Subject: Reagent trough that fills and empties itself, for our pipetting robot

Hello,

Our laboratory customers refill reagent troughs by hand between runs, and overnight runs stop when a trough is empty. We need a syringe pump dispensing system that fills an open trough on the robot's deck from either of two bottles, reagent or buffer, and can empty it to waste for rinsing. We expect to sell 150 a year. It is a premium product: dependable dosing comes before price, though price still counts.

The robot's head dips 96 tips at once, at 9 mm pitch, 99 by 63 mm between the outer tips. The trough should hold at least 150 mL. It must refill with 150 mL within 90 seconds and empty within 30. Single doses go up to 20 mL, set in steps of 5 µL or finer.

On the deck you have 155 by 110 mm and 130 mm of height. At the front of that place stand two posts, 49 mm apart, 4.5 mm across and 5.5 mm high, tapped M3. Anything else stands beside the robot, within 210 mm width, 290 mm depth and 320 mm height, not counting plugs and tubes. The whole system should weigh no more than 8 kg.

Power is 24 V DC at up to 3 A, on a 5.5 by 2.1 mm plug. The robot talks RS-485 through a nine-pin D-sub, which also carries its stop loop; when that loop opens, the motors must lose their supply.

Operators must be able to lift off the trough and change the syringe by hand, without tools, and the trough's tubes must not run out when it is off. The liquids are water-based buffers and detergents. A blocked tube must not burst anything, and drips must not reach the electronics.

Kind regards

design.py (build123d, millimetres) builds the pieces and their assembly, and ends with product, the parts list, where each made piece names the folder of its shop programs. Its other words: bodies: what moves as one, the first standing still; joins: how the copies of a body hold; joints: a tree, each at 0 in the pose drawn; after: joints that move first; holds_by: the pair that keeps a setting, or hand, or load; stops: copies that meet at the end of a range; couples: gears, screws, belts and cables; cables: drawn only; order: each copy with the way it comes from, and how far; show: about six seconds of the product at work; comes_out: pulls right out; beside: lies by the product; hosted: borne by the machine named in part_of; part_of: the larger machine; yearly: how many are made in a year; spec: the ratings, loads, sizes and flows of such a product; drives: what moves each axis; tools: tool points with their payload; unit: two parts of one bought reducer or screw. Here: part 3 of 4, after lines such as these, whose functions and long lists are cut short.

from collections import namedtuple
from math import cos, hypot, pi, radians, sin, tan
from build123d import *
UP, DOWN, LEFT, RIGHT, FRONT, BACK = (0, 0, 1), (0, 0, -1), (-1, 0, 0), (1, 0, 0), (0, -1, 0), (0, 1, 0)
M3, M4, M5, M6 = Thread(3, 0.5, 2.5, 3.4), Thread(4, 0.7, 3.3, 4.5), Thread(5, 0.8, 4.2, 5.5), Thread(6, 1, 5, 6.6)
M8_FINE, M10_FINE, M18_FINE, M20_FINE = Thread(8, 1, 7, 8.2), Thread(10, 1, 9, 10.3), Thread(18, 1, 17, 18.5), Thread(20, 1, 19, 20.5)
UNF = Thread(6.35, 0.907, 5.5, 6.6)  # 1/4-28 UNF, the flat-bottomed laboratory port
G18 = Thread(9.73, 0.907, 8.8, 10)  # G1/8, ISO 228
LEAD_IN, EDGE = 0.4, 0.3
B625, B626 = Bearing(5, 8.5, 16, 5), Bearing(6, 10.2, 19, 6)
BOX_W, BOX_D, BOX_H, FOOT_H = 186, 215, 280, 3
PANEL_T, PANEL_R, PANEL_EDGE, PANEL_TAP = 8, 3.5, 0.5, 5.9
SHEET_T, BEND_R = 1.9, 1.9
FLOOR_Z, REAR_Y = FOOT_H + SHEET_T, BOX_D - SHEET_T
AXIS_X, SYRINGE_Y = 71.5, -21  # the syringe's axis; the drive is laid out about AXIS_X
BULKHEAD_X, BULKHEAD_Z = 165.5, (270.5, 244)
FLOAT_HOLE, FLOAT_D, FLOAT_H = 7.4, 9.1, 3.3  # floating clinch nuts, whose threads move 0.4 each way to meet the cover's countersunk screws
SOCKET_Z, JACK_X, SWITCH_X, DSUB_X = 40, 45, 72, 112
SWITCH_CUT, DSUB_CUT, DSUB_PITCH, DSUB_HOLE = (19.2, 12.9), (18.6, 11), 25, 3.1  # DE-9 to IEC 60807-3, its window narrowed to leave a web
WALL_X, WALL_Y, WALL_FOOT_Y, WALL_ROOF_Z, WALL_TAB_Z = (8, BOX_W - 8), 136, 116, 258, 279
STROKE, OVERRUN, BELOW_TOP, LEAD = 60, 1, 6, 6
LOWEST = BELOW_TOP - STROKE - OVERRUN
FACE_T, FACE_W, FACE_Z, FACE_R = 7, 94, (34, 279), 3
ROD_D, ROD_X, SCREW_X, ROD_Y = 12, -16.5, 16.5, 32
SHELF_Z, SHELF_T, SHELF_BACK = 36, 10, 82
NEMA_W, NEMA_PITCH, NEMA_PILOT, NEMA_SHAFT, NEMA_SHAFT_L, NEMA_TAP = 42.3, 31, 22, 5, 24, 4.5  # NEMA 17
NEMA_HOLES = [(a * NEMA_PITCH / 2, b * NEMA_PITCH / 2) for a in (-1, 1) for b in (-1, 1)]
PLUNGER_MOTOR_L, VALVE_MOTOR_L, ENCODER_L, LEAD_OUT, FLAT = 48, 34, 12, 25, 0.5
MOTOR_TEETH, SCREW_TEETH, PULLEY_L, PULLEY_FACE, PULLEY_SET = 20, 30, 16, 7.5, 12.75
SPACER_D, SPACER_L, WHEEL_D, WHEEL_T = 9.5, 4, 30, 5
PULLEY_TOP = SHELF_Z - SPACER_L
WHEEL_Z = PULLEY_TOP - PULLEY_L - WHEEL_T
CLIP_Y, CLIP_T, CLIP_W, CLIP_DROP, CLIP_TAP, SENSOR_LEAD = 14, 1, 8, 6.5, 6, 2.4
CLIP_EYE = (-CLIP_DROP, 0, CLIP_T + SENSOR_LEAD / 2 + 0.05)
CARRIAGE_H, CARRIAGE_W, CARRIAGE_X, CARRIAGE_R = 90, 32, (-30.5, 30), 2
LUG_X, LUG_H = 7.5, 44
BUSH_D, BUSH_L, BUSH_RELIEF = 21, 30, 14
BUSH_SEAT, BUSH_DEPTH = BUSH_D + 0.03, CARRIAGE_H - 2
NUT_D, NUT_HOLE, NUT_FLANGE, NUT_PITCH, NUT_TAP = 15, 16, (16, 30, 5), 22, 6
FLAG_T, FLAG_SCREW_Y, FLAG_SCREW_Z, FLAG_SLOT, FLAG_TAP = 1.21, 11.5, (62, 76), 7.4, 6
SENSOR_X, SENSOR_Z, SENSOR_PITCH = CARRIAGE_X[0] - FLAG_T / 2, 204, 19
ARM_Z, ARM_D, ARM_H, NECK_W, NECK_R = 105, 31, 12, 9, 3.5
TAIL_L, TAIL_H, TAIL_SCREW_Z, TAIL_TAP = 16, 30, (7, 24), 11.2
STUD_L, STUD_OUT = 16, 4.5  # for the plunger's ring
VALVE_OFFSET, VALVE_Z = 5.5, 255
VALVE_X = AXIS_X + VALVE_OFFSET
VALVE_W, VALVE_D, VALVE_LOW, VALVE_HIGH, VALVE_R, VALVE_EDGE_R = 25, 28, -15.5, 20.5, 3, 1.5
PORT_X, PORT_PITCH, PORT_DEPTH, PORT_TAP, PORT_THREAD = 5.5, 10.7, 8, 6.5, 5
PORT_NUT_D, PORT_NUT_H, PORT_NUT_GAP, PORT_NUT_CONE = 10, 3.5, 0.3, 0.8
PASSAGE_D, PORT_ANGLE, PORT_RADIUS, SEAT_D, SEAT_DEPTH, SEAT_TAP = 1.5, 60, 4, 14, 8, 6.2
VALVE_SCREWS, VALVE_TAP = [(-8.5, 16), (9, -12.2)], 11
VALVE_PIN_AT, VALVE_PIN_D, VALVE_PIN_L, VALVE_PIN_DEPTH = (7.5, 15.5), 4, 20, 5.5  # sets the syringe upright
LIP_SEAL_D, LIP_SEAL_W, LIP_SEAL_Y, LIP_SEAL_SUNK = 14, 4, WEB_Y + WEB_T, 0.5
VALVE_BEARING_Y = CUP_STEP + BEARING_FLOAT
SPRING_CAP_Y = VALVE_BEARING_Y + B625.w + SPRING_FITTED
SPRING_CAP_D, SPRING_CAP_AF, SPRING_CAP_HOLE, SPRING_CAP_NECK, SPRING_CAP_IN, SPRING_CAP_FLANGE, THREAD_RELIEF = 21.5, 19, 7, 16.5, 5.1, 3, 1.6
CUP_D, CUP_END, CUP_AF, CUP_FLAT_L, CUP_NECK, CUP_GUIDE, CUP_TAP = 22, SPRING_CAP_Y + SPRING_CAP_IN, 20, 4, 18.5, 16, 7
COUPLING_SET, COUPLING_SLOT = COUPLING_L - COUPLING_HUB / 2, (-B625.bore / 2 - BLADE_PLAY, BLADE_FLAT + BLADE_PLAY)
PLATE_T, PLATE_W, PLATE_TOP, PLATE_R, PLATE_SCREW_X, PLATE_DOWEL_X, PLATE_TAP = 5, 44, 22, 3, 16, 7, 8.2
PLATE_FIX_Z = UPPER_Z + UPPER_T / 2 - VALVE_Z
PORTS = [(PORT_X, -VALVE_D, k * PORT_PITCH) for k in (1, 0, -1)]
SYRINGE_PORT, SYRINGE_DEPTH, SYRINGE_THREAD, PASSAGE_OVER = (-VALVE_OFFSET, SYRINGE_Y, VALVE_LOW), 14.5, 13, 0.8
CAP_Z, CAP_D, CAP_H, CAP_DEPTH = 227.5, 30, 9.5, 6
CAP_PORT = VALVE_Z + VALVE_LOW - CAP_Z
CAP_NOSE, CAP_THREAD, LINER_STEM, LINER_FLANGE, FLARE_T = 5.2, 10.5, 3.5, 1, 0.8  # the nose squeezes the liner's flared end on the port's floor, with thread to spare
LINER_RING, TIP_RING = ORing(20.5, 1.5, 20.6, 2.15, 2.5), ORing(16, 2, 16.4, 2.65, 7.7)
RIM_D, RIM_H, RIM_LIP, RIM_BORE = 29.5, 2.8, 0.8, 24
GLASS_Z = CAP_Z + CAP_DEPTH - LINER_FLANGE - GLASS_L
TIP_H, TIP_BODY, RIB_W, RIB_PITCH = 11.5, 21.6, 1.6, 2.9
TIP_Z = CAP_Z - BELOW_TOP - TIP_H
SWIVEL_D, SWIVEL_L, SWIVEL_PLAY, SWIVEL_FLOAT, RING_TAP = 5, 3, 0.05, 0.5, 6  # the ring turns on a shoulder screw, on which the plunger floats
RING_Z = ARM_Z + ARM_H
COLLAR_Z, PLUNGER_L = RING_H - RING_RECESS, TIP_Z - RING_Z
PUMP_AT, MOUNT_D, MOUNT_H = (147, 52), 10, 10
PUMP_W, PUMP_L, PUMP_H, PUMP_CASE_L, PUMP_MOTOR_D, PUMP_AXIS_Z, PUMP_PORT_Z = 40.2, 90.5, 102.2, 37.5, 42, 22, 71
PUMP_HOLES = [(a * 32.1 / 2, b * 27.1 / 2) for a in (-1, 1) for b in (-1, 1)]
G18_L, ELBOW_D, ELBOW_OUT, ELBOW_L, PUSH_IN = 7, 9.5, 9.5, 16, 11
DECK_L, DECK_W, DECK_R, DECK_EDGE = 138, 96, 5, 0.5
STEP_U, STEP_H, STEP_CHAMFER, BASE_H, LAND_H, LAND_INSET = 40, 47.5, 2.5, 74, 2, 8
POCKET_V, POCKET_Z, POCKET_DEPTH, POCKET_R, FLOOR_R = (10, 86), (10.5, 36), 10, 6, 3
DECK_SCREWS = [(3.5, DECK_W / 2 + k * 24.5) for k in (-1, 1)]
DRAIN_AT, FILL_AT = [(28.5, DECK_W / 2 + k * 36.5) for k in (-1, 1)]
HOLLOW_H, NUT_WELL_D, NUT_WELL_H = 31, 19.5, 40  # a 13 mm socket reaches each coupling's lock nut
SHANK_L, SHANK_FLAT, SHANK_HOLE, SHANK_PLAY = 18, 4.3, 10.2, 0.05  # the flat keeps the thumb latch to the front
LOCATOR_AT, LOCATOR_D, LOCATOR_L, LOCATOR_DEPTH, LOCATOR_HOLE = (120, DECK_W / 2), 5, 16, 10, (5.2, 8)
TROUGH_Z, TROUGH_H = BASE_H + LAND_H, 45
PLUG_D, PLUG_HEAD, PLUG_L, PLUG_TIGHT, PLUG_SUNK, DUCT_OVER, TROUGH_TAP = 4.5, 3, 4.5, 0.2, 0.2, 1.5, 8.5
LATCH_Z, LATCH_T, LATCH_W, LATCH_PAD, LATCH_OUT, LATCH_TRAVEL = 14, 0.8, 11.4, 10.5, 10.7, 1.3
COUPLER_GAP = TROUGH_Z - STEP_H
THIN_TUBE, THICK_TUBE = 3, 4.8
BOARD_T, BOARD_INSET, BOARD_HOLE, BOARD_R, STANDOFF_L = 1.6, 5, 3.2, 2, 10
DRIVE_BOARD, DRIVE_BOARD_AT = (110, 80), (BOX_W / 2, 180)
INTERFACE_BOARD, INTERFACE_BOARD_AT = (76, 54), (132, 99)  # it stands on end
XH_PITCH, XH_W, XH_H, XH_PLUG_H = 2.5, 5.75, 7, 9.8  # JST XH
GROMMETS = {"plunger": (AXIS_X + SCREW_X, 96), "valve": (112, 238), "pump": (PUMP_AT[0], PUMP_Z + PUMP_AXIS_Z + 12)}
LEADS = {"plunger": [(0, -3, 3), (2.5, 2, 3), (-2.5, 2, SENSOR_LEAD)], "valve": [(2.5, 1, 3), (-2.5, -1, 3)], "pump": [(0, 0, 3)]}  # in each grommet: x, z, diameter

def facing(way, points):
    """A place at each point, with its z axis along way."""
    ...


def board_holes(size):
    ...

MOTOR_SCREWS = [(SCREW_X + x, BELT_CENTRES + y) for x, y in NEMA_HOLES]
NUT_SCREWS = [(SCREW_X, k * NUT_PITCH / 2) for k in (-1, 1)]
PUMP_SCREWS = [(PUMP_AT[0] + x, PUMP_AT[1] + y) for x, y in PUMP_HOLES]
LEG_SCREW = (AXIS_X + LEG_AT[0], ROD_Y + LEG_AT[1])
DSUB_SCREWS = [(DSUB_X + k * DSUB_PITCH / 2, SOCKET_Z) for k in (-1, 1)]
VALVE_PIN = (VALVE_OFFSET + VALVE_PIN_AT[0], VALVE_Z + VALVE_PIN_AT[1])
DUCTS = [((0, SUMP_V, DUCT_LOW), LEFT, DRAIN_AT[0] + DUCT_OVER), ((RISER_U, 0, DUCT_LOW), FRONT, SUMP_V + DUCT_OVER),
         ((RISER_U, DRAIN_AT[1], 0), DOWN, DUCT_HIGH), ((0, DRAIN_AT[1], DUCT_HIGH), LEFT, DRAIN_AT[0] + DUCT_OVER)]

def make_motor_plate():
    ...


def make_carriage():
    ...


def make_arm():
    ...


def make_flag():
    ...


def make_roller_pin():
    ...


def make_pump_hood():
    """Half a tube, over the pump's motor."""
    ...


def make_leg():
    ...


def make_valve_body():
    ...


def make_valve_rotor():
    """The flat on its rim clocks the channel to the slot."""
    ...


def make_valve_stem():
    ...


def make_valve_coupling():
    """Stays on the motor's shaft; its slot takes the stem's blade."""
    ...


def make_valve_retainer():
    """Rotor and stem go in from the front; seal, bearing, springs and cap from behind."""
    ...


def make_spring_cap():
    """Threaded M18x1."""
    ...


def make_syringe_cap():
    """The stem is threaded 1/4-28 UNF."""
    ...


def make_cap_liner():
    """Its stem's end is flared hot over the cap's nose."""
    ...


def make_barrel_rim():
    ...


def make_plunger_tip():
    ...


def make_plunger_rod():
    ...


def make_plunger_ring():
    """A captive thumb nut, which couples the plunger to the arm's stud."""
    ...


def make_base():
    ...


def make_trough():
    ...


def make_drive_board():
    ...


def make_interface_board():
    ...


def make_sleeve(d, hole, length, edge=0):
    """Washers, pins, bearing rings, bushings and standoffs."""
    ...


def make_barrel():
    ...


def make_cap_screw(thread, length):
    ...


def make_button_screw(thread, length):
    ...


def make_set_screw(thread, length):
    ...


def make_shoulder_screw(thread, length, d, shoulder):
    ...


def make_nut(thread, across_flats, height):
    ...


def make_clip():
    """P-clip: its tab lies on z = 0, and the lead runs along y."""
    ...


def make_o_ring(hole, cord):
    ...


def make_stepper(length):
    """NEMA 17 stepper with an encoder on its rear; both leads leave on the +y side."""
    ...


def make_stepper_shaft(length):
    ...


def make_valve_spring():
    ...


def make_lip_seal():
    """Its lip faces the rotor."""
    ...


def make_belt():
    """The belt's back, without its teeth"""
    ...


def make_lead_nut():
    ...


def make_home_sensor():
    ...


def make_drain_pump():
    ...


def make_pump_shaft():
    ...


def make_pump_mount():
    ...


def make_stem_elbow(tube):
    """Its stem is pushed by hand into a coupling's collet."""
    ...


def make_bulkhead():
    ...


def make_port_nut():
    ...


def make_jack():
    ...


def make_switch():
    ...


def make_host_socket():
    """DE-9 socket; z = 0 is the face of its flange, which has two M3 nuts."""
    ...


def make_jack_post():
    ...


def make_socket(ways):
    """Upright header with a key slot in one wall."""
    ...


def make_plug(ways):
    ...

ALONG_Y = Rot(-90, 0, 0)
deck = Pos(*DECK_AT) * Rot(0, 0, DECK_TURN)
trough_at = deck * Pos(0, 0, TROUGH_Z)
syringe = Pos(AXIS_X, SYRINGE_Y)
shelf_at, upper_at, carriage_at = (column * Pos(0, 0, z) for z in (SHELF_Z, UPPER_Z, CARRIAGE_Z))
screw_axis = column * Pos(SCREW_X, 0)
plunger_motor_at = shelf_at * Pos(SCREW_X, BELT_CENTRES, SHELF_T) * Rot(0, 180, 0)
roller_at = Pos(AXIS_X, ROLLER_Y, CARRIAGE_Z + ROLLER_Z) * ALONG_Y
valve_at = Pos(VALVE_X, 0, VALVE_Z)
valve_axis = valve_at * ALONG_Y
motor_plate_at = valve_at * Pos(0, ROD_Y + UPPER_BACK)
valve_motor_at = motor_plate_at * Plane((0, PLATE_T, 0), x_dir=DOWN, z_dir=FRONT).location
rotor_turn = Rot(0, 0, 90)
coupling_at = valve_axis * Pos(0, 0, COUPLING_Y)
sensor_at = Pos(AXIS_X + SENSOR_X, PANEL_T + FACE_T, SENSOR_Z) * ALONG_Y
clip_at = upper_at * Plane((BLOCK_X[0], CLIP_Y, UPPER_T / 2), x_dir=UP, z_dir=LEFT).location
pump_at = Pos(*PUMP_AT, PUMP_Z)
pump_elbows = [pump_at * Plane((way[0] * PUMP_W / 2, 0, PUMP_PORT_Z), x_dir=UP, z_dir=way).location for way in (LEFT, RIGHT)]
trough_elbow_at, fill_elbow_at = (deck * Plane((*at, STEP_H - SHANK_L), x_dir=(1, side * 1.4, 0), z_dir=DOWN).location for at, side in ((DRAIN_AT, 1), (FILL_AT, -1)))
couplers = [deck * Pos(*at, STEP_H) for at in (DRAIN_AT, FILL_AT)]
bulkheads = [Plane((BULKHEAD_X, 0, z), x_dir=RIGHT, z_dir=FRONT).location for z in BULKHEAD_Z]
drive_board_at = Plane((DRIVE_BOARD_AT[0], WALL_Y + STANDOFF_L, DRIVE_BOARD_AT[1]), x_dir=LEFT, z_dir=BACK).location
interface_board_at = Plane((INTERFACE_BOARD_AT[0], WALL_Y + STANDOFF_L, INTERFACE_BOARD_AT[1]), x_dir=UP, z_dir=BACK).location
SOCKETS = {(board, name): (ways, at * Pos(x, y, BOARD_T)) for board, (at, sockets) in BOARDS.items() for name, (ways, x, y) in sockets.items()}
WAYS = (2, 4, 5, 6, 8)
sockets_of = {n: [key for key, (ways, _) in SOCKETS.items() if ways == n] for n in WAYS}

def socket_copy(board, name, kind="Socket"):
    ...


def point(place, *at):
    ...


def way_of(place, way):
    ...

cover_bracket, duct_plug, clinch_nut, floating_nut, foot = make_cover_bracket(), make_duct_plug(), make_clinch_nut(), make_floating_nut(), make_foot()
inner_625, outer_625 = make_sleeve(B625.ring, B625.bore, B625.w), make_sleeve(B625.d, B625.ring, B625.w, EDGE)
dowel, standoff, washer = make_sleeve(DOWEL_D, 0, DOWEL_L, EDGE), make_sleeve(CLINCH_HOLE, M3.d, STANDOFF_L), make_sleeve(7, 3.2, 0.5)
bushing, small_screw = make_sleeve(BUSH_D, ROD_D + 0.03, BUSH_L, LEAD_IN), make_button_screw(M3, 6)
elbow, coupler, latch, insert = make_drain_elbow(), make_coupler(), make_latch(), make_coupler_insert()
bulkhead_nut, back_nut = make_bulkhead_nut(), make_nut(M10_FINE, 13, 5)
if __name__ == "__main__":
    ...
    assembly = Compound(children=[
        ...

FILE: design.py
        screw_axis * Pos(0, 0, PULLEY_TOP - 1 - PULLEY_FACE / 2) * make_belt(),  # Belt-1
        *[shelf_at * Pos(x, y, -0.5) * washer for x, y in MOTOR_SCREWS],  # Motor washer
        *[shelf_at * place * make_cap_screw(M3, 14) for place in facing(DOWN, [(x, y, -0.5) for x, y in MOTOR_SCREWS])],  # Plunger motor screw
        Pos(*LEG_SCREW, FLOOR_Z) * make_leg(),  # Leg-1
        Pos(*LEG_SCREW, SHELF_Z + SHELF_T) * make_cap_screw(M4, 16),  # Leg screw-1
        Pos(*LEG_SCREW, FOOT_H) * Rot(180, 0, 0) * make_button_screw(M4, 8),  # Floor screw-1
        carriage_at * make_carriage(),  # Carriage-1
        *[carriage_at * Pos(ROD_X, 0, CARRIAGE_H - depth) * bushing for depth in (BUSH_DEPTH, BUSH_L)],  # Linear bushing
        carriage_at * Pos(SCREW_X, 0, LUG_H) * make_lead_nut(),  # Lead nut-1
        *[carriage_at * Pos(x, y, LUG_H) * make_shoulder_screw(M3, 5, 4, NUT_FLANGE[2] + 0.05) for x, y in NUT_SCREWS],  # Shoulder screw
        roller_at * make_roller_pin(),  # Roller pin-1
        roller_at * inner_625,  # Roller inner-1
        roller_at * outer_625,  # Roller outer-1
        carriage_at * Plane.YZ.offset(CARRIAGE_X[0] - FLAG_T).location * make_flag(),  # Flag-1
        *[carriage_at * place * small_screw for place in facing(LEFT, [(CARRIAGE_X[0] - FLAG_T, FLAG_SCREW_Y, z) for z in FLAG_SCREW_Z])],  # Flag screw
        sensor_at * make_home_sensor(),  # Home sensor-1
        *[sensor_at * Pos(k * SENSOR_PITCH / 2, 0, 2.5) * make_button_screw(M3, 8) for k in (-1, 1)],  # Sensor screw
        clip_at * make_clip(),  # Lead clip-1
        clip_at * Pos(0, 0, CLIP_T) * small_screw,  # Clip screw-1
        syringe * Pos(0, 0, ARM_Z) * make_arm(),  # Arm-1
        *[place * make_cap_screw(M4, 40) for place in facing(BACK, [(AXIS_X, ROD_Y + CARRIAGE_W / 2, ARM_Z + z) for z in TAIL_SCREW_Z])],  # Arm screw
        syringe * Pos(0, 0, RING_Z + STUD_OUT - STUD_L) * Rot(180, 0, 0) * make_set_screw(M10_FINE, STUD_L),  # Arm stud-1
        syringe * Pos(0, 0, RING_Z + COLLAR_Z) * Rot(180, 0, 0) * make_shoulder_screw(M4, 7, SWIVEL_D, SWIVEL_L),  # Plunger screw-1
        syringe * Pos(0, 0, RING_Z) * make_plunger_ring(),  # Plunger ring-1
        syringe * Pos(0, 0, RING_Z) * make_plunger_rod(),  # Plunger rod-1
        syringe * Pos(0, 0, TIP_Z) * make_plunger_tip(),  # Plunger tip-1
        syringe * Pos(0, 0, TIP_Z + TIP_RING.z) * make_o_ring(TIP_RING.bore, TIP_RING.cord),  # Tip O-ring-1
        syringe * Pos(0, 0, GLASS_Z) * make_barrel(),  # Barrel-1
        syringe * Pos(0, 0, GLASS_Z - RIM_LIP) * make_barrel_rim(),  # Barrel rim-1
        syringe * Pos(0, 0, CAP_Z) * make_syringe_cap(),  # Syringe cap-1
        syringe * Pos(0, 0, CAP_Z) * make_cap_liner(),  # Cap liner-1
        syringe * Pos(0, 0, CAP_Z + LINER_RING.z) * make_o_ring(LINER_RING.bore, LINER_RING.cord),  # Liner O-ring-1
        valve_at * make_valve_body(),  # Valve body-1
        *[valve_at * place * make_port_nut() for place in facing(FRONT, PORTS)],  # Port nut
        valve_axis * Pos(0, 0, -SEAT_DEPTH) * make_valve_rotor(),  # Valve rotor-1
        valve_axis * make_valve_stem(),  # Valve stem-1
        valve_axis * Pos(0, 0, LIP_SEAL_Y) * make_lip_seal(),  # Stem seal-1
        valve_axis * Pos(0, 0, VALVE_BEARING_Y) * inner_625,  # Valve bearing inner-1
        valve_axis * Pos(0, 0, VALVE_BEARING_Y) * outer_625,  # Valve bearing outer-1
        valve_axis * Pos(0, 0, VALVE_BEARING_Y + B625.w) * make_valve_spring(),  # Valve spring-1

        valve_axis * make_valve_retainer(),  # Valve retainer-1
        valve_axis * Pos(0, 0, SPRING_CAP_Y) * make_spring_cap(),  # Spring cap-1
        *[valve_at * place * make_cap_screw(M3, 25) for place in facing(BACK, [(x, PANEL_T + FACE_T, z) for x, z in VALVE_SCREWS])],  # Valve screw
        Pos(AXIS_X + VALVE_PIN[0], PANEL_T + FACE_T - VALVE_PIN_L, VALVE_PIN[1]) * ALONG_Y * make_sleeve(VALVE_PIN_D, 0, VALVE_PIN_L, LEAD_IN),  # Valve pin-1
        coupling_at * make_valve_coupling(),  # Valve coupling-1
        coupling_at * Pos(NEMA_SHAFT / 2 - FLAT + 5, 0, COUPLING_SET) * Rot(0, 90, 0) * make_set_screw(M3, 5),  # Coupling set screw-1
        motor_plate_at * make_motor_plate(),  # Motor plate-1
        *[motor_plate_at * place * dowel for place in facing(FRONT, [(k * PLATE_DOWEL_X, PLATE_T, PLATE_FIX_Z) for k in (-1, 1)])],  # Plate dowel
        *[motor_plate_at * place * make_cap_screw(M4, 12) for place in facing(BACK, [(k * PLATE_SCREW_X, PLATE_T, PLATE_FIX_Z) for k in (-1, 1)])],  # Plate screw
        valve_motor_at * make_stepper(VALVE_MOTOR_L),  # Valve motor-1
        valve_motor_at * rotor_turn * make_stepper_shaft(VALVE_MOTOR_L),  # Valve motor shaft-1
        *[valve_motor_at * Pos(x, y, PLATE_T) * make_cap_screw(M3, 8) for x, y in NEMA_HOLES],  # Valve motor screw
        *[place * make_bulkhead() for place in bulkheads],  # Bulkhead
        *[place * end * bulkhead_nut for end in (Pos(0, 0, 5), Pos(0, 0, -15) * Rot(180, 0, 0)) for place in bulkheads],  # Bulkhead nut
        *[place * Pos(0, 0, -PANEL_T - 5) * back_nut for place in bulkheads],  # Back nut
        pump_at * make_drain_pump(),  # Drain pump-1
        pump_at * Pos(0, 0, PUMP_AXIS_Z) * ALONG_Y * make_pump_shaft(),  # Pump shaft-1
        pump_at * Pos(0, 0, PUMP_AXIS_Z) * ALONG_Y * make_pump_hood(),  # Pump hood-1
        *[Pos(x, y, FLOOR_Z) * make_pump_mount() for x, y in PUMP_SCREWS],  # Pump mount
        *[place * small_screw for place in facing(DOWN, [(x, y, FOOT_H) for x, y in PUMP_SCREWS])],  # Mount screw
        *[place * elbow for place in pump_elbows],  # Drain elbow
        drive_board_at * make_drive_board(),  # Drive board-1
        interface_board_at * make_interface_board(),  # Interface board-1
        *[at * Pos(x, y, -STANDOFF_L) * standoff for at, size in ((drive_board_at, DRIVE_BOARD), (interface_board_at, INTERFACE_BOARD)) for x, y in board_holes(size)],  # Standoff
        *[at * Pos(x, y, BOARD_T) * small_screw for at, size in ((drive_board_at, DRIVE_BOARD), (interface_board_at, INTERFACE_BOARD)) for x, y in board_holes(size)],  # Board screw
        *[SOCKETS[key][1] * make_socket(2) for key in sockets_of[2]],  # Socket 2 way
        *[SOCKETS[key][1] * make_socket(4) for key in sockets_of[4]],  # Socket 4 way
        *[SOCKETS[key][1] * make_socket(5) for key in sockets_of[5]],  # Socket 5 way
        *[SOCKETS[key][1] * make_socket(6) for key in sockets_of[6]],  # Socket 6 way
        *[SOCKETS[key][1] * make_socket(8) for key in sockets_of[8]],  # Socket 8 way
        *[SOCKETS[key][1] * make_plug(2) for key in sockets_of[2]],  # Plug 2 way
        *[SOCKETS[key][1] * make_plug(4) for key in sockets_of[4]],  # Plug 4 way
        *[SOCKETS[key][1] * make_plug(5) for key in sockets_of[5]],  # Plug 5 way
        *[SOCKETS[key][1] * make_plug(6) for key in sockets_of[6]],  # Plug 6 way
        *[SOCKETS[key][1] * make_plug(8) for key in sockets_of[8]],  # Plug 8 way
        Pos(JACK_X, BOX_D, SOCKET_Z) * ALONG_Y * make_jack(),  # Supply jack-1
        Pos(JACK_X, REAR_Y - 4, SOCKET_Z) * ALONG_Y * make_nut(M8_FINE, 13, 4),  # Jack nut-1
        Pos(SWITCH_X, BOX_D, SOCKET_Z) * ALONG_Y * make_switch(),  # Power switch-1
        Pos(DSUB_X, REAR_Y, SOCKET_Z) * ALONG_Y * make_host_socket(),  # Host socket-1
        *[Pos(x, BOX_D, z) * ALONG_Y * make_jack_post() for x, z in DSUB_SCREWS],  # Jack post
        deck * make_base(),  # Base-1
        *[deck * Pos(u, v, POCKET_Z[0]) * make_cap_screw(M3, 10) for u, v in DECK_SCREWS],  # Deck screw
        deck * Pos(*LOCATOR_AT, TROUGH_Z - LOCATOR_DEPTH) * make_sleeve(LOCATOR_D, 0, LOCATOR_L, 0.5),  # Locating pin-1
        fill_elbow_at * make_stem_elbow(THIN_TUBE),  # Fill elbow-1
        trough_elbow_at * make_stem_elbow(THICK_TUBE),  # Trough elbow-1
        *[place * coupler for place in couplers],  # Coupler
        *[place * latch for place in couplers],  # Latch
        *[place * Pos(0, 0, NUT_WELL_H - STEP_H - 5) * back_nut for place in couplers],  # Back nut
        trough_at * make_trough(),  # Trough-1
        *[trough_at * facing(way, [mouth])[0] * Pos(0, 0, -PLUG_SUNK) * duct_plug for mouth, way, _ in DUCTS],  # Duct plug
        *[place * Pos(0, 0, COUPLER_GAP) * insert for place in couplers],  # Coupler insert
        *[place * Pos(0, 0, 8) * make_o_ring(5.5, 1.5) for place in couplers],  # O-ring
    ])


# ---------------------------------------------------------------- the product
def made(folder, material, finish, **more):
    return {"folder": folder, "material": material, "finish": finish, **more}


def bought(name, finish, material, grams, threads=(), **more):
    return {"bought": name, "finish": finish, "material": material, "grams": grams, "threads": list(threads), **more}


def thread(kind, start, end, male=False):
    return {"male": male, "d": kind.d, "pitch": kind.pitch, "from": list(start), "to": list(end)}


def axial(kind, z0, z1, male=False):
    return thread(kind, (0, 0, z0), (0, 0, z1), male)


def copies(piece, *numbers):
    """copies("Foot", 4) gives Foot-1 to Foot-4; copies("Foot", 2, 3) gives Foot-2 and Foot-3."""
    return [f"{piece}-{k}" for k in range(numbers[0] if len(numbers) > 1 else 1, numbers[-1] + 1)]


def put(what, way=None, travel=30, **more):
    return {"put": [what] if isinstance(what, str) else what, **({"from": list(way), "travel": travel} if way else {}), **more}


def group(name, *steps):
    return {"group": name, "steps": list(steps)}


def cable(d, finish, *stations):
    """Each station is a point, or (point, heading); between given headings the cable follows its neighbours."""
    points = [Vector(s[0] if len(s) == 2 else s) for s in stations]
    through = []
    for k, station in enumerate(stations):
        chords = [(b - a).normalized() for a, b in zip(points[max(k - 1, 0):k + 1], points[max(k, 1):k + 2])]
        heading = Vector(station[1]) if len(station) == 2 else sum(chords, Vector())
        through.append(["frame", [round(v, 2) for v in points[k]], [round(v, 3) for v in heading.normalized()]])
    return {"d": d, "finish": finish, "through": through}


def leaving(place, at, way):
    return point(place, *at), way_of(place, way)


def into_plug(board, name, x=0):
    return leaving(SOCKETS[board, name][1], (x, 0, XH_PLUG_H), DOWN)


def through_wall(name, dx=0, dz=0):
    return (GROMMETS[name][0] + dx, WALL_Y + SHEET_T / 2, GROMMETS[name][1] + dz), BACK


def motor_lead(place, length):
    return leaving(place, (0, LEAD_OUT, 4.5 - length), BACK)


def encoder_lead(place, length):
    return leaving(place, (0, LEAD_OUT, -length - ENCODER_L / 2), BACK)


def into_elbow(place):
    return [leaving(place, (x, 0, ELBOW_OUT), LEFT) for x in (ELBOW_L + 1, ELBOW_L - PUSH_IN)]


def from_bulkhead(place):
    return [leaving(place, (0, 0, z), DOWN) for z in (-24, -33)]


def at_port(k):
    return (VALVE_X + PORT_X, -VALVE_D - PORT_NUT_GAP - PORT_NUT_H, VALVE_Z + PORTS[k][2]), FRONT


ALU, SHEET, STAINLESS, ACETAL = "aluminium 6061-T6", "aluminium 5052-H32", "stainless steel 303", "acetal (POM)"
ANODISED, A2 = "#2b2b2c anodised", {"finish": "stainless steel", "material": "stainless steel 304"}
BLACK, CREAM, WHITE, TUBE = "#2b2b2c plastic", "#ece6d0 plastic", "white plastic", "#d6d6cf plastic"
PLUNGER_MOTOR, VALVE_MOTOR = "stepper motor NEMA 17 x 48, 1.8 deg, 24 V 1.2 A, 0.4 N m, with 500 line encoder", "stepper motor NEMA 17 x 34, 1.8 deg, 24 V 0.8 A, 0.26 N m, with indexed 500 line encoder"
PUMP, SCREW_SET = "diaphragm pump 1.4 L/min with built-in bypass set to 2 bar, brushless motor 24 V 16 W and tachometer", "lead screw Tr10x6 (P2) with flanged acetal nut, ends machined"
COUPLER = "valved panel-mount quick coupling body M10x1 with flat, sprung thumb latch and 4.8 push-in end, 8 bar"
MOTOR_THREADS = [thread(M3, (x, y, 0), (x, y, -NEMA_TAP)) for x, y in NEMA_HOLES]
PULLEY_THREADS = [thread(M3, (8, 0, PULLEY_SET), (3, 0, PULLEY_SET))]
SLEEVE_ENDS = [((82.5, -42, 262), (0, -1, -0.9)), ((82, -42, 254), (-0.12, -1, -0.25)), ((81.7, -42, 243.3), (-0.15, -1, -0.25))]
DECK_WAY = way_of(deck, RIGHT)
CARRIED = ["Carriage-1", *copies("Linear bushing", 2), "Lead nut-1", *copies("Shoulder screw", 2), "Roller pin-1", "Roller inner-1", "Flag-1", *copies("Flag screw", 2),
           "Arm-1", *copies("Arm screw", 2), "Arm stud-1"]
PLUNGER_COPIES = ["Plunger screw-1", "Plunger ring-1", "Plunger rod-1", "Plunger tip-1", "Tip O-ring-1"]

product = {
    "name": "Modular syringe pump dispensing system",
    "yearly": 150,
    "pieces": {
        "Front panel": made("front_panel", ALU, ANODISED),
        "Cover": made("cover", SHEET, "#e2e2e3 paint"),
        "Cover side": made("cover_side", SHEET, "#e2e2e3 paint"),
        "Chassis": made("chassis", SHEET, "aluminium"),
        "Splash wall": made("splash_wall", SHEET, "aluminium"),
        "Rear lid": made("rear_lid", SHEET, "aluminium"),
        "Hatch": made("hatch", SHEET, "aluminium"),
        "Cover bracket": made("cover_bracket", SHEET, "aluminium"),
        "Face plate": made("face_plate", ALU, ANODISED),
        "Shelf": made("shelf", ALU, ANODISED),
        "Upper block": made("upper_block", ALU, ANODISED),
        "Motor plate": made("motor_plate", ALU, ANODISED),
        "Carriage": made("carriage", ALU, ANODISED),
        "Arm": made("arm", ALU, ANODISED),
        "Bearing retainer": made("bearing_retainer", "stainless steel 304", "stainless steel"),
        "Flag": made("flag", "stainless steel 304", "stainless steel"),
        "Roller pin": made("roller_pin", STAINLESS, "stainless steel"),
        "Spacer": made("spacer", STAINLESS, "stainless steel"),
        "Thumbwheel": made("thumbwheel", ALU, "aluminium"),
        "Leg": made("leg", ALU, "aluminium"),
        "Encoder hood": made("encoder_hood", "PP", BLACK),
        "Pump hood": made("pump_hood", "PC", BLACK),
        "Valve body": made("valve_body", "PPSU", CREAM, threads=[thread(M20_FINE, (0, 0, 0), (0, -SEAT_TAP, 0)), thread(UNF, SYRINGE_PORT, (*SYRINGE_PORT[:2], VALVE_LOW + SYRINGE_THREAD))]),
        "Valve rotor": made("valve_rotor", "PTFE", WHITE),
        "Valve stem": made("valve_stem", STAINLESS, "stainless steel"),
        "Valve coupling": made("valve_coupling", "brass C360", "brass"),
        "Valve retainer": made("valve_retainer", STAINLESS, "stainless steel", threads=[axial(M20_FINE, -THREAD_RELIEF, -PORT_THREAD, True), axial(M18_FINE, CUP_END, CUP_END - CUP_TAP)]),
        "Spring cap": made("spring_cap", "brass C360", "brass", threads=[axial(M18_FINE, 0, SPRING_CAP_IN - THREAD_RELIEF, True)]),  # brass, so that the fine thread doesn't gall
        "Syringe cap": made("syringe_cap", STAINLESS, "stainless steel", threads=[axial(UNF, CAP_PORT, CAP_PORT + CAP_THREAD, True)]),
        "Cap liner": made("cap_liner", "PTFE", WHITE, set=True),
        "Barrel rim": made("barrel_rim", STAINLESS, "stainless steel"),
        "Plunger tip": made("plunger_tip", "PTFE", WHITE),
        "Plunger rod": made("plunger_rod", ALU, "#48494b anodised"),
        "Plunger ring": made("plunger_ring", STAINLESS, "stainless steel"),
        "Base": made("base", ACETAL, "#38383a plastic"),
        "Trough": made("trough", "PP", "#38383a plastic"),
        "Duct plug": made("duct_plug", "PP", "#454547 plastic"),
        "Drive board": made("drive_board", "FR4", "green plastic"),
        "Interface board": made("interface_board", "FR4", "green plastic"),
        "Barrel": bought("precision-bore borosilicate glass tube 27.5 x 23 x 85, bore to 0.01, outside ground true to 0.05, mouths chamfered", "clear", "glass", 34),
        "Plunger motor": bought(PLUNGER_MOTOR, "dark grey paint", "steel", 378, MOTOR_THREADS),
        "Plunger motor shaft": bought(PLUNGER_MOTOR, "stainless steel", STAINLESS, 12),
        "Valve motor": bought(VALVE_MOTOR, "dark grey paint", "steel", 245, MOTOR_THREADS),
        "Valve motor shaft": bought(VALVE_MOTOR, "stainless steel", STAINLESS, 10),
        "Drain pump": bought(PUMP, "dark grey plastic", "PPS-GF40", 465, [thread(M3, (x, y, 0), (x, y, 7)) for x, y in PUMP_HOLES] + [thread(G18, (k * PUMP_W / 2, 0, PUMP_PORT_Z), (k * (PUMP_W / 2 - G18_L - 2), 0, PUMP_PORT_Z)) for k in (-1, 1)]),
        "Pump shaft": bought(PUMP, "steel", "steel", 35),
        "Pump mount": bought("rubber mount 10 x 10, M3 male and female", "black rubber", "rubber NR", 3, [axial(M3, 0, 5), axial(M3, MOUNT_H, MOUNT_H + 6, True)]),
        "Lead screw": bought(SCREW_SET, "stainless steel", STAINLESS, 98, [axial(M6, WHEEL_Z + WHEEL_T + 1 - SHELF_Z - B626.w, WHEEL_Z - 4.5 - SHELF_Z - B626.w, True)]),
        "Lead nut": bought(SCREW_SET, BLACK, ACETAL, 5),
        "Guide rod": bought("hardened and ground shaft 12 h6 x 194", "chrome", "hardened shaft steel", 172),
        "Linear bushing": bought("stainless linear ball bushing LM12UU", "stainless steel", "stainless steel 420", 32),
        "Screw pulley": bought("timing pulley GT2, 30 teeth, bore 6", "aluminium", ALU, 10, PULLEY_THREADS),
        "Motor pulley": bought("timing pulley GT2, 20 teeth, bore 5", "aluminium", ALU, 6, PULLEY_THREADS),
        "Valve spring": bought("stack of 8 stainless disc springs 15 x 5.2 x 0.5, free 8, 205 N at 6", "stainless steel", "stainless spring steel 301", 4.9),
        "Stem seal": bought("rotary lip seal 8 x 14 x 4 FKM", "black rubber", "rubber FKM", 1),
        "Belt": bought("timing belt GT2 160 x 6", "black rubber", "rubber CR", 2),
        "Shoulder screw": bought("shoulder screw 4 x 5, M3", "stainless steel", STAINLESS, 1.5, [axial(M3, 0, -5, True)]),
        "Plunger screw": bought("low-head shoulder screw 5 x 3, M4", "stainless steel", STAINLESS, 2, [axial(M4, 0, -7, True)]),
        "Arm stud": bought("set screw DIN 913 M10x1, 16 long", "stainless steel", "stainless steel 304", 9, [axial(M10_FINE, 0, -STUD_L, True)]),
        "Home sensor": bought("potted slotted optical sensor 5 V, 3.2 gap, with lead", BLACK, "PC", 3),
        "Port nut": bought("flangeless fitting 1/4-28 UNF for 3 mm tube, 10 bar", WHITE, "PP", 0.6, [axial(UNF, 0, -PORT_THREAD, True)]),
        "Bulkhead": bought("bulkhead union M10x1, compression at both ends, 10 bar", CREAM, "PP", 3, [axial(M10_FINE, 0, -24, True), axial(M10_FINE, 4, 14, True)]),
        "Bulkhead nut": bought("ribbed compression nut M10x1 for 4.8 mm tube", CREAM, "PP", 1.6, [axial(M10_FINE, 0, 11)]),
        "Back nut": bought("bulkhead lock nut M10x1, 13 across flats", CREAM, "PP", 0.5, [axial(M10_FINE, 0, 5)]),
        "Drain elbow": bought("swivel elbow G1/8 with sealing ring, to 4.8 push-in, 10 bar", WHITE, "PP", 2.2, [axial(G18, 0, -G18_L, True)]),
        "Fill elbow": bought("stem elbow 4.8 to 3 push-in, 10 bar", WHITE, "PP", 1.6),
        "Trough elbow": bought("stem elbow 4.8 to 4.8 push-in, 10 bar", WHITE, "PP", 1.5),
        "Coupler": bought(COUPLER, CREAM, "PP", 4, [axial(M10_FINE, 0, 1.5 - SHANK_L, True)]),
        "Latch": bought(COUPLER, "stainless steel", "stainless steel 316", 1.5),
        "Coupler insert": bought("valved quick coupling insert G1/8 with sealing ring, 8 bar", CREAM, "PP", 4, [axial(G18, 0, G18_L, True)]),
        "O-ring": {"bought": "ORING 5.5x1.5", "material": "rubber EPDM"},
        **{name: {"bought": f"ORING {ring.bore}x{ring.cord}", "material": "rubber FKM"} for name, ring in (("Tip O-ring", TIP_RING), ("Liner O-ring", LINER_RING))},
        "Locating pin": bought("grooved pin ISO 8741 5 x 16", "stainless steel", STAINLESS, 2.4),  # its grooves bite in the acetal and stay undrawn
        **{name: bought("floating self-clinching nut M3 for a hole of 7.4, float 0.8 in all", "zinc steel", "steel", 1.2, [axial(M3, FLOAT_H, -0.9)]) for name in ("Side nut", "Bracket nut")},
        "Lead clip": bought("nylon P-clip 2.4 for M3", WHITE, "PA6", 0.2),
        "Grommet": bought("grommet 18 in a hole of 22", "black rubber", "rubber EPDM", 1.4),
        **{f"{name.capitalize()} lead seal": bought(f"slit rubber seal 18 x 3, lead holes: {len(leads)}", "black rubber", "rubber EPDM", 0.9) for name, leads in LEADS.items()},
        "Host socket": bought("D-sub DE-9 socket with M3 nuts", "steel", "steel", 7, [thread(M3, (k * DSUB_PITCH / 2, 0, 0), (k * DSUB_PITCH / 2, 0, -4.5)) for k in (-1, 1)]),
        "Jack post": bought("D-sub jack post M3x6", "steel", "brass C360", 0.8, [axial(M3, 0, -6, True)]),
        **{f"Socket {n} way": bought(f"header JST B{n}B-XH-A 3 A", WHITE, "PA6", 0.2 * n) for n in WAYS},
        **{f"Plug {n} way": bought(f"plug JST XHP-{n} 3 A", WHITE, "PA6", 0.15 * n) for n in WAYS},
        "Supply jack": {"bought": "JACK 5.5x2.1"}, "Jack nut": {"bought": "ISO4035 M8x1"}, "Power switch": {"bought": "SWITCH rocker"},
        "Foot": {"bought": "FOOT 16x3"}, "Standoff": {"bought": "STANDOFF M3x10"}, "Motor washer": {"bought": "ISO7089 M3"}, "Lock nut": {"bought": "ISO4035 M6"},
        **{name: {"bought": "BEARING 625", "finish": "stainless steel", "material": "stainless steel 420"} for name in ("Valve bearing outer", "Valve bearing inner")},
        "Valve pin": {"bought": "ISO2338 4x20", "finish": "stainless steel", "material": STAINLESS},
        "Deck screw": {"bought": "ISO4762 M3x10", "hosted": True, **A2},
        "Bonding screw": {"bought": "ISO7380 M3x12", "finish": "blackened steel"},
        **{name: {"bought": size} for size, names in {
            "CLINCH M3": ("Wall nut", "Hatch nut", "Lid nut", "Bonding nut"),
            "BEARING 626": ("Screw bearing outer", "Screw bearing inner"),
            "BEARING 625": ("Roller outer", "Roller inner"),
            "ISO2338 3x10": ("Block dowel", "Plate dowel"),
        }.items() for name in names},
        **{name: {"bought": size, **A2} for size, names in {
            "ISO10642 M3x6": ("Hatch screw",), "ISO10642 M3x8": ("Cover screw",),
            "ISO7380 M3x6": ("Bracket screw", "Lip screw", "Wall screw", "Lid screw", "Flag screw", "Clip screw", "Mount screw", "Board screw"),
            "ISO7380 M3x8": ("Retainer screw", "Sensor screw"), "ISO7380 M4x8": ("Floor screw",), "ISO10642 M4x16": ("Block screw",),
            "ISO4026 M3x5": ("Pulley set screw", "Coupling set screw"), "ISO4026 M4x8": ("Rod set screw",),
            "ISO4762 M3x8": ("Valve motor screw",), "ISO4762 M3x12": ("Face plate screw",), "ISO4762 M3x14": ("Plunger motor screw",), "ISO4762 M3x25": ("Valve screw",),
            "ISO4762 M4x12": ("Plate screw",), "ISO4762 M4x16": ("Leg screw",), "ISO4762 M4x40": ("Arm screw",),
        }.items() for name in names},
    },
    "bodies": {
        "frame": ["Front panel-1"],
        "carriage": CARRIED + PLUNGER_COPIES,
        "roller": ["Roller outer-1"],
        "screw": ["Lead screw-1", *copies("Screw bearing inner", 2), "Spacer-1", "Screw pulley-1", "Pulley set screw-1", "Thumbwheel-1", "Lock nut-1"],
        "motor rotor": ["Plunger motor shaft-1", "Motor pulley-1", "Pulley set screw-2"],
        "valve rotor": ["Valve rotor-1", "Valve stem-1", "Valve bearing inner-1", "Valve coupling-1", "Coupling set screw-1", "Valve motor shaft-1"],
        "pump rotor": ["Pump shaft-1"],
        "trough": ["Trough-1", *copies("Duct plug", 4), *copies("Coupler insert", 2), *copies("O-ring", 2)],
        "drain latch": ["Latch-1"],
        "fill latch": ["Latch-2"],
    },
    # Set screws, shoulder screws, the valve's spring cap and the pump mounts' screws go in with medium threadlocker, the arm's stud with the strong grade.
    "joins": [
        ["Cover side-1", "Cover-1", "weld"],  # TIG
        *[[c, "Chassis-1", "press"] for c in (*copies("Side nut", 10), *copies("Hatch nut", 2), *copies("Lid nut", 4), "Bonding nut-1")],
        *[[c, "Splash wall-1", "press"] for c in (*copies("Wall nut", 6), *copies("Standoff", 8))],
        *[[c, "Splash wall-1", "snap"] for c in copies("Grommet", 3)],
        *[[f"{name.capitalize()} lead seal-1", f"Grommet-{k}", "press"] for k, name in enumerate(GROMMETS, 1)],
        ["Encoder hood-1", "Plunger motor-1", "press"], ["Encoder hood-2", "Valve motor-1", "press"], ["Pump hood-1", "Drain pump-1", "glue"],
        *[[f"Bracket nut-{k}", f"Cover bracket-{k}", "press"] for k in (1, 2)],
        *[[c, "Chassis-1", "glue"] for c in copies("Foot", 4)],
        ["Power switch-1", "Chassis-1", "snap"],  # its side springs stay undrawn
        *[[c, "Face plate-1", "press"] for c in (*copies("Block dowel", 4), "Valve pin-1")],
        *[[c, "Motor plate-1", "press"] for c in copies("Plate dowel", 2)],
        ["Screw bearing outer-1", "Shelf-1", "press"], ["Screw bearing outer-2", "Upper block-1", "press"],
        *[[c, "Carriage-1", "glue"] for c in copies("Linear bushing", 2)],  # retaining compound
        ["Roller pin-1", "Carriage-1", "press"],
        ["Roller inner-1", "Roller pin-1", "press"], ["Valve bearing inner-1", "Valve stem-1", "press"],
        ["Stem seal-1", "Valve retainer-1", "press"], ["Plunger tip-1", "Plunger rod-1", "snap"],
        ["Cap liner-1", "Syringe cap-1", "stake"], ["Barrel-1", "Syringe cap-1", "glue"], ["Barrel rim-1", "Barrel-1", "glue"],
        *[[c, "Trough-1", "weld"] for c in copies("Duct plug", 4)],  # ultrasonic
        ["Locating pin-1", "Base-1", "press"],
        ["Trough elbow-1", "Coupler-1", "press"], ["Fill elbow-1", "Coupler-2", "press"],  # pushed in; the collets' teeth hold them
        *[[socket_copy(*key), f"{key[0]}-1", "solder"] for key in SOCKETS],
        *[[socket_copy(*key, "Plug"), socket_copy(*key), "press"] for key in SOCKETS],  # contacts and two friction bumps hold them
    ],
    "joints": [
        {"name": "plunger", "type": "slide", "on": "frame", "moves": "carriage", "at": point(carriage_at, ROD_X, 0, CARRIAGE_H / 2), "axis": UP, "range": [LOWEST, BELOW_TOP]},
        {"name": "lead screw", "type": "hinge", "on": "frame", "moves": "screw", "at": point(screw_axis, 0, 0, SHELF_Z), "axis": UP},
        {"name": "plunger motor", "type": "hinge", "on": "frame", "moves": "motor rotor", "at": point(plunger_motor_at, 0, 0, 0), "axis": UP},
        {"name": "roller", "type": "hinge", "on": "carriage", "moves": "roller", "at": point(roller_at, 0, 0, B625.w / 2), "axis": BACK},
        {"name": "valve", "type": "hinge", "on": "frame", "moves": "valve rotor", "at": point(valve_at, 0, 0, 0), "axis": FRONT},
        {"name": "drain pump", "type": "hinge", "on": "frame", "moves": "pump rotor", "at": point(pump_at, 0, 0, PUMP_AXIS_Z), "axis": BACK},
        *[{"name": name, "type": "slide", "on": "frame", "moves": name, "at": point(place, 0, 0, LATCH_Z), "axis": DECK_WAY, "range": [0, LATCH_TRAVEL], "holds_by": "hand"} for name, place in zip(("drain latch", "fill latch"), couplers)],  # each coupling's own spring shuts its latch
        {"name": "trough", "type": "slide", "on": "frame", "moves": "trough", "at": point(trough_at, DRAIN_AT[0], DECK_W / 2, 0), "axis": UP, "range": [0, 20], "comes_out": True, "holds_by": "hand", "after": {"drain latch": LATCH_TRAVEL, "fill latch": LATCH_TRAVEL}},  # it rests on the base, and the two latches hold it down
    ],
    "stops": [
        {"joint": "plunger", "at": BELOW_TOP, "between": ["Plunger tip-1", "Cap liner-1"]},
        {"joint": "plunger", "at": LOWEST, "between": ["Carriage-1", "Shelf-1"]},
        {"joint": "trough", "at": 0, "between": ["Trough-1", "Base-1"]},
        *[{"joint": name, "at": at, "between": [f"Latch-{k}", f"Coupler-{k}"]} for k, name in ((1, "drain latch"), (2, "fill latch")) for at in (0, LATCH_TRAVEL)],
    ],
    "couples": [
        {"follows": "lead screw", "drive": "plunger", "ratio": -360 / LEAD, "between": ["Lead screw-1", "Lead nut-1"], "unit": True},
        {"follows": "plunger motor", "drive": "lead screw", "between": ["Motor pulley-1", "Screw pulley-1"], "belt": "Belt-1"},
        # The roller has no couple: it turns with whichever wall of its track it bears on
    ],
    # Plunger: 0.4 N m x 30/20 x 2 pi x 0.5 efficiency / 6 mm gives 310 N at the full current's stall, and 380 N at 0.6.
    # Held to 0.8 A, two thirds of its current, the motor gives 250 N at most and 100 N rated; the parts are worked out for 300 N, which stands as the peak. A half step is 0.01 mm, or 4.2 microlitres.
    # 60 mm/s is for dry moves: it delivers at up to 6 mL/s (0.85 bar, 65 N with the seal's friction) and draws at up to 4 mL/s (0.4 bar).
    "drives": [
        {"joint": "plunger", "by": ["Plunger motor-1", "Plunger motor shaft-1"], "rated": 100, "peak": 300, "speed": 60},
        {"joint": "valve", "by": ["Valve motor-1", "Valve motor shaft-1"], "rated": 0.18, "peak": 0.26, "speed": 480},
        {"joint": "drain pump", "by": ["Drain pump-1", "Pump shaft-1"], "rated": 0.04, "peak": 0.1, "speed": 18000},
    ],
    "tools": [{"on": "Plunger tip-1", "at": point(syringe, 0, 0, TIP_Z + TIP_H), "payload_kg": 0.025}],
    # Rails: +24 V, 3 A, from an outside adapter through jack, rocker switch and the interface board's 3.15 A fuse; it feeds the 5 V converter.
    #   VM 24 V, 2.3 A, from +24 V through the interface board's switch, which drops out when the host's stop loop opens; it feeds both stepper drivers and the pump's switch.
    #   +5 V, 0.5 A, from the drive board's converter; it feeds processor, transceiver, encoders and home sensor.
    # Plunger motor, held to 0.8 of its 1.2 A by a fixed resistor: driver U2, four wires to J2; its encoder: five wires to J3. Valve motor, 0.8 A: driver U3, four wires to J5; its encoder: five wires to J6.
    # Home sensor: four wires to pins 3 to 6 of J4; its six-way plug is too wide for a motor's or an encoder's socket.
    # Drain pump, 0.65 A: the interface board's J3, with speed and tachometer wires. Host: RS-485 and the stop loop, four wires to the interface board's J2.
    # The eight-way link joins the two boards. There is no brake, fan or stop button.
    "cables": [
        cable(3, "black rubber", motor_lead(plunger_motor_at, PLUNGER_MOTOR_L), through_wall("plunger", 0, -3), ((85, 181, 120), UP), into_plug("Drive board", "plunger motor")),
        cable(3, "grey rubber", encoder_lead(plunger_motor_at, PLUNGER_MOTOR_L), through_wall("plunger", 2.5, 2), ((98, 176, 123), UP), into_plug("Drive board", "plunger encoder")),
        cable(SENSOR_LEAD, "grey rubber", leaving(sensor_at, (-4, -3.2, 6), FRONT), ((37, 29.5, 215.5), BACK), *[leaving(clip_at * Pos(*CLIP_EYE), (0, k * CLIP_W / 2, 0), BACK) for k in (-1, 1)], ((45, 90, 165), (0.35, 0.5, -1)), ((72, 117, 112), (0.6, 0.45, -0.7)), through_wall("plunger", -2.5, 2), ((72, 176, 123), (-0.4, 0, 1)), into_plug("Drive board", "home")),
        cable(3, "black rubber", motor_lead(valve_motor_at, VALVE_MOTOR_L), ((120, 110, 250), (0, 1, -0.4)), through_wall("valve", 2.5, 1), ((98, 186, 229), (-1, 0, -0.6)), into_plug("Drive board", "valve motor")),
        cable(3, "grey rubber", encoder_lead(valve_motor_at, VALVE_MOTOR_L), ((116, 113, 245), (0, 1, -1)), through_wall("valve", -2.5, -1), ((107.5, 160, 237), (-0.2, 1, 0)), ((102, 171, 225), (-0.3, 0, -1)), into_plug("Drive board", "valve encoder")),
        cable(3, "black rubber", leaving(pump_at, (0, PUMP_L - PUMP_CASE_L / 2, PUMP_AXIS_Z + 12), BACK), through_wall("pump"), ((143, 180, 72), (-0.3, 0.2, 1)), ((122, 180, 110), (-0.6, -0.3, 1)), into_plug("Interface board", "pump")),
        cable(4, "grey rubber", leaving(SOCKETS["Drive board", "link"][1], (0, 0, XH_PLUG_H), UP), ((129, 178, 194), (0.25, 0, -1)), ((148, 178, 126), (0.25, 0, -1)), into_plug("Interface board", "link")),
        cable(3, "grey rubber", ((DSUB_X, REAR_Y - 9, SOCKET_Z), FRONT), ((DSUB_X, 186, 68), UP), into_plug("Interface board", "host")),
        cable(1.6, "red rubber", ((JACK_X + 1.5, BOX_D - 13, SOCKET_Z), FRONT), ((57.5, 187, SOCKET_Z), RIGHT), ((SWITCH_X - 3.5, BOX_D - 17.1, SOCKET_Z), BACK)),
        cable(1.6, "red rubber", ((SWITCH_X + 3.5, BOX_D - 17.1, SOCKET_Z), FRONT), ((95, 178, 58), (1, -0.3, 1)), into_plug("Interface board", "supply", -XH_PITCH / 2)),
        cable(1.6, "black rubber", ((JACK_X - 1.5, BOX_D - 13, SOCKET_Z), FRONT), ((80, 174, 62), (1, 0, 0.6)), into_plug("Interface board", "supply", XH_PITCH / 2)),
        # Inner tubes: upper bulkhead to the pump's inlet, the pump's outlet to the lower bulkhead. All tubes are semi-rigid FEP for 10 bar, gripped by nuts or collets.
        cable(THICK_TUBE, TUBE, *from_bulkhead(bulkheads[0]), ((140, 68, 228), (-0.45, 0, -1)), *into_elbow(pump_elbows[0])),
        cable(THICK_TUBE, TUBE, *from_bulkhead(bulkheads[1]), ((170, 60, 212), DOWN), *into_elbow(pump_elbows[1])),
        # Sleeves at the valve's ports, then the reagent, trough and buffer tubes
        *[cable(THIN_TUBE, "stainless steel", at_port(k), end) for k, end in enumerate(SLEEVE_ENDS)],
        cable(THIN_TUBE, TUBE, SLEEVE_ENDS[0], (83.5, -50.5, 245), (84.5, -52.5, 221), (91, -54, 185), (103, -58, 148), (120, -62, 95), (127, -66, 55), (123, -70, 25), (101, -68, 9), (82, -88, 5), (84, -116, 8), (93, -136, 8), (122, -157, 1.5), (171, -166, 1.5), (244, -148, 1.5), (294, -167, 1.5), (339, -208, 1.5), (373, -229, 1.5)),

        cable(THIN_TUBE, TUBE, SLEEVE_ENDS[1], (80.5, -52, 238), (79, -52, 216), (83.5, -50, 183), (94, -52, 147), (114, -58, 96), (145, -70, 49), (163, -88, 24), (154, -101, 8), (121, -109, 1.5), (86, -114, 1.5), (point(deck, 117, -2, 4), way_of(deck, (-0.15, 1, 0.2))), point(deck, 108, 28, 12), point(deck, 75, 52, 20), *into_elbow(fill_elbow_at)),
        cable(THIN_TUBE, TUBE, SLEEVE_ENDS[2], (77, -51.5, 229), (75.5, -50, 208), (78.5, -47, 180), (89, -48, 146), (109, -54, 92), (117, -60, 50), (114, -64, 23), (96, -64, 8), (77, -90, 5), (79.5, -120, 8), (92, -144, 7), (122, -162, 1.5), (174, -171, 1.5), (247, -155, 1.5), (291, -175, 1.5), (330, -215, 1.5), (359, -236, 1.5)),
        # Drain tube from the trough, and waste tube
        cable(THICK_TUBE, TUBE, leaving(bulkheads[0], (0, 0, 14), UP), ((BULKHEAD_X, -24, BULKHEAD_Z[0]), FRONT), (161, -56, 251), (160, -64, 222), (170, -70, 174), (189, -80, 101), (203, -92, 48), (203, -104, 20), (183, -118, 6), (151, -128, 2.4), (111, -132, 2.4), (point(deck, 112, -12, 3), way_of(deck, (-0.1, 1, 0.1))), point(deck, 105, 20, 10), point(deck, 72, 39, 19), *into_elbow(trough_elbow_at)),
        cable(THICK_TUBE, TUBE, leaving(bulkheads[1], (0, 0, 14), UP), ((BULKHEAD_X, -24, BULKHEAD_Z[1]), FRONT), (154, -48, 226), (145, -54, 188), (142, -58, 133), (140, -58, 69), (136, -68, 29), (117, -71, 9), (94, -91, 6), (92, -116, 9), (102, -134, 9), (130, -147, 2.4), (182, -149, 2.4), (249, -136, 2.4), (303, -163, 2.4), (354, -208, 2.4), (390, -223, 2.4)),
    ],
    "order": [
        put("Chassis-1"),
        put(copies("Side nut", 5), RIGHT, 10), put(copies("Side nut", 6, 10), LEFT, 10), put("Bonding nut-1", BACK, 10), put(copies("Hatch nut", 2), UP, 10), put(copies("Lid nut", 4), FRONT, 10), put(copies("Foot", 4), DOWN, 10),
        group("front",
              put("Front panel-1"),
              group("drive",
                    put("Shelf-1"),
                    put(["Screw bearing outer-1", "Screw bearing inner-1"], DOWN, 15), put("Bearing retainer-1", DOWN, 10), put(copies("Retainer screw", 2), DOWN, 15),
                    group("carriage",
                          put("Carriage-1"), put("Linear bushing-1", UP, 95), put("Linear bushing-2", UP, 35), put("Roller pin-1", FRONT, 15), put(["Roller outer-1", "Roller inner-1"], FRONT, 10),
                          put("Flag-1", LEFT, 10), put(copies("Flag screw", 2), LEFT, 10), put(["Lead screw-1", "Lead nut-1"], UP, 170), put(copies("Shoulder screw", 2), UP, 55)),
                    put("@carriage", UP, 50), put("Guide rod-1", UP, 190), put("Rod set screw-1", LEFT, 15),
                    group("upper block", put("Upper block-1"), put(["Screw bearing outer-2", "Screw bearing inner-2"], DOWN, 15)),
                    put("@upper block", UP, 25),
                    put("Spacer-1", DOWN, 35), put("Screw pulley-1", DOWN, 30), put("Pulley set screw-1", RIGHT, 12), put("Thumbwheel-1", DOWN, 15), put("Lock nut-1", DOWN, 10),
                    group("face plate", put("Face plate-1"), put(copies("Block dowel", 4), BACK, 15), put("Valve pin-1", FRONT, 15), put("Home sensor-1", BACK, 10), put(copies("Sensor screw", 2), BACK, 15)),
                    put("@face plate", FRONT, 25), put(copies("Block screw", 4), FRONT, 20), put("Rod set screw-2", LEFT, 15), put("Lead clip-1", LEFT, 10), put("Clip screw-1", LEFT, 10),
                    group("plunger motor", put(["Plunger motor-1", "Plunger motor shaft-1"]), put("Encoder hood-1", UP, 15), put("Motor pulley-1", DOWN, 25), put("Pulley set screw-2", LEFT, 12)),
                    put("@plunger motor", UP, 30), put("Belt-1", in_place="wound"),  # an endless belt, slipped over the flanges while the motor is loose
                    put(copies("Motor washer", 4), DOWN, 10), put(copies("Plunger motor screw", 4), DOWN, 25),
                    put("Leg-1", DOWN, 10), put("Leg screw-1", UP, 20)),
              put("@drive", BACK, 20), put(copies("Face plate screw", 6), BACK, 15),
              put("Arm-1", FRONT, 30), put(copies("Arm screw", 2), BACK, 45), put("Arm stud-1", DOWN, 20),
              group("valve",
                    put("Valve body-1"),
                    # The stem's disc stands on an anvil while a sleeve presses the bearing's inner ring on
                    group("retainer",
                          put("Valve retainer-1"), put("Stem seal-1", BACK, 25), put("Valve stem-1", FRONT, 45),
                          put(["Valve bearing outer-1", "Valve bearing inner-1"], BACK, 30), put("Valve rotor-1", FRONT, 10)),
                    put("@retainer", BACK, 15), put("Valve spring-1", BACK, 25), put("Spring cap-1", BACK, 20), put(copies("Port nut", 3), FRONT, 15)),
              put("@valve", FRONT, 45), put(copies("Valve screw", 2), BACK, 30),
              group("syringe",
                    put("Syringe cap-1"), group("liner", put("Cap liner-1"), put("Liner O-ring-1", DOWN, 8)), put("@liner", DOWN, 30), put("Barrel-1", DOWN, 10), put("Barrel rim-1", DOWN, 10),
                    group("plunger", put("Plunger rod-1"), put("Plunger ring-1", DOWN, 10), put("Plunger screw-1", DOWN, 20), put("Tip O-ring-1", UP, 8), put("Plunger tip-1", UP, 15)),
                    put("@plunger", DOWN, 80)),
              # The carriage is run down while the syringe is screwed in, and up again to the ring
              put("@syringe", path=[[0, 0, -20], [0, -50, 0]], aside={c: [0, 0, -30] for c in (*CARRIED, "Roller outer-1")}),
              group("valve drive",
                    put("Motor plate-1"), put(copies("Plate dowel", 2), FRONT, 15), put(["Valve motor-1", "Valve motor shaft-1"], BACK, 35), put("Encoder hood-2", BACK, 15), put(copies("Valve motor screw", 4), FRONT, 15),
                    put("Valve coupling-1", FRONT, 20), put("Coupling set screw-1", RIGHT, 12)),
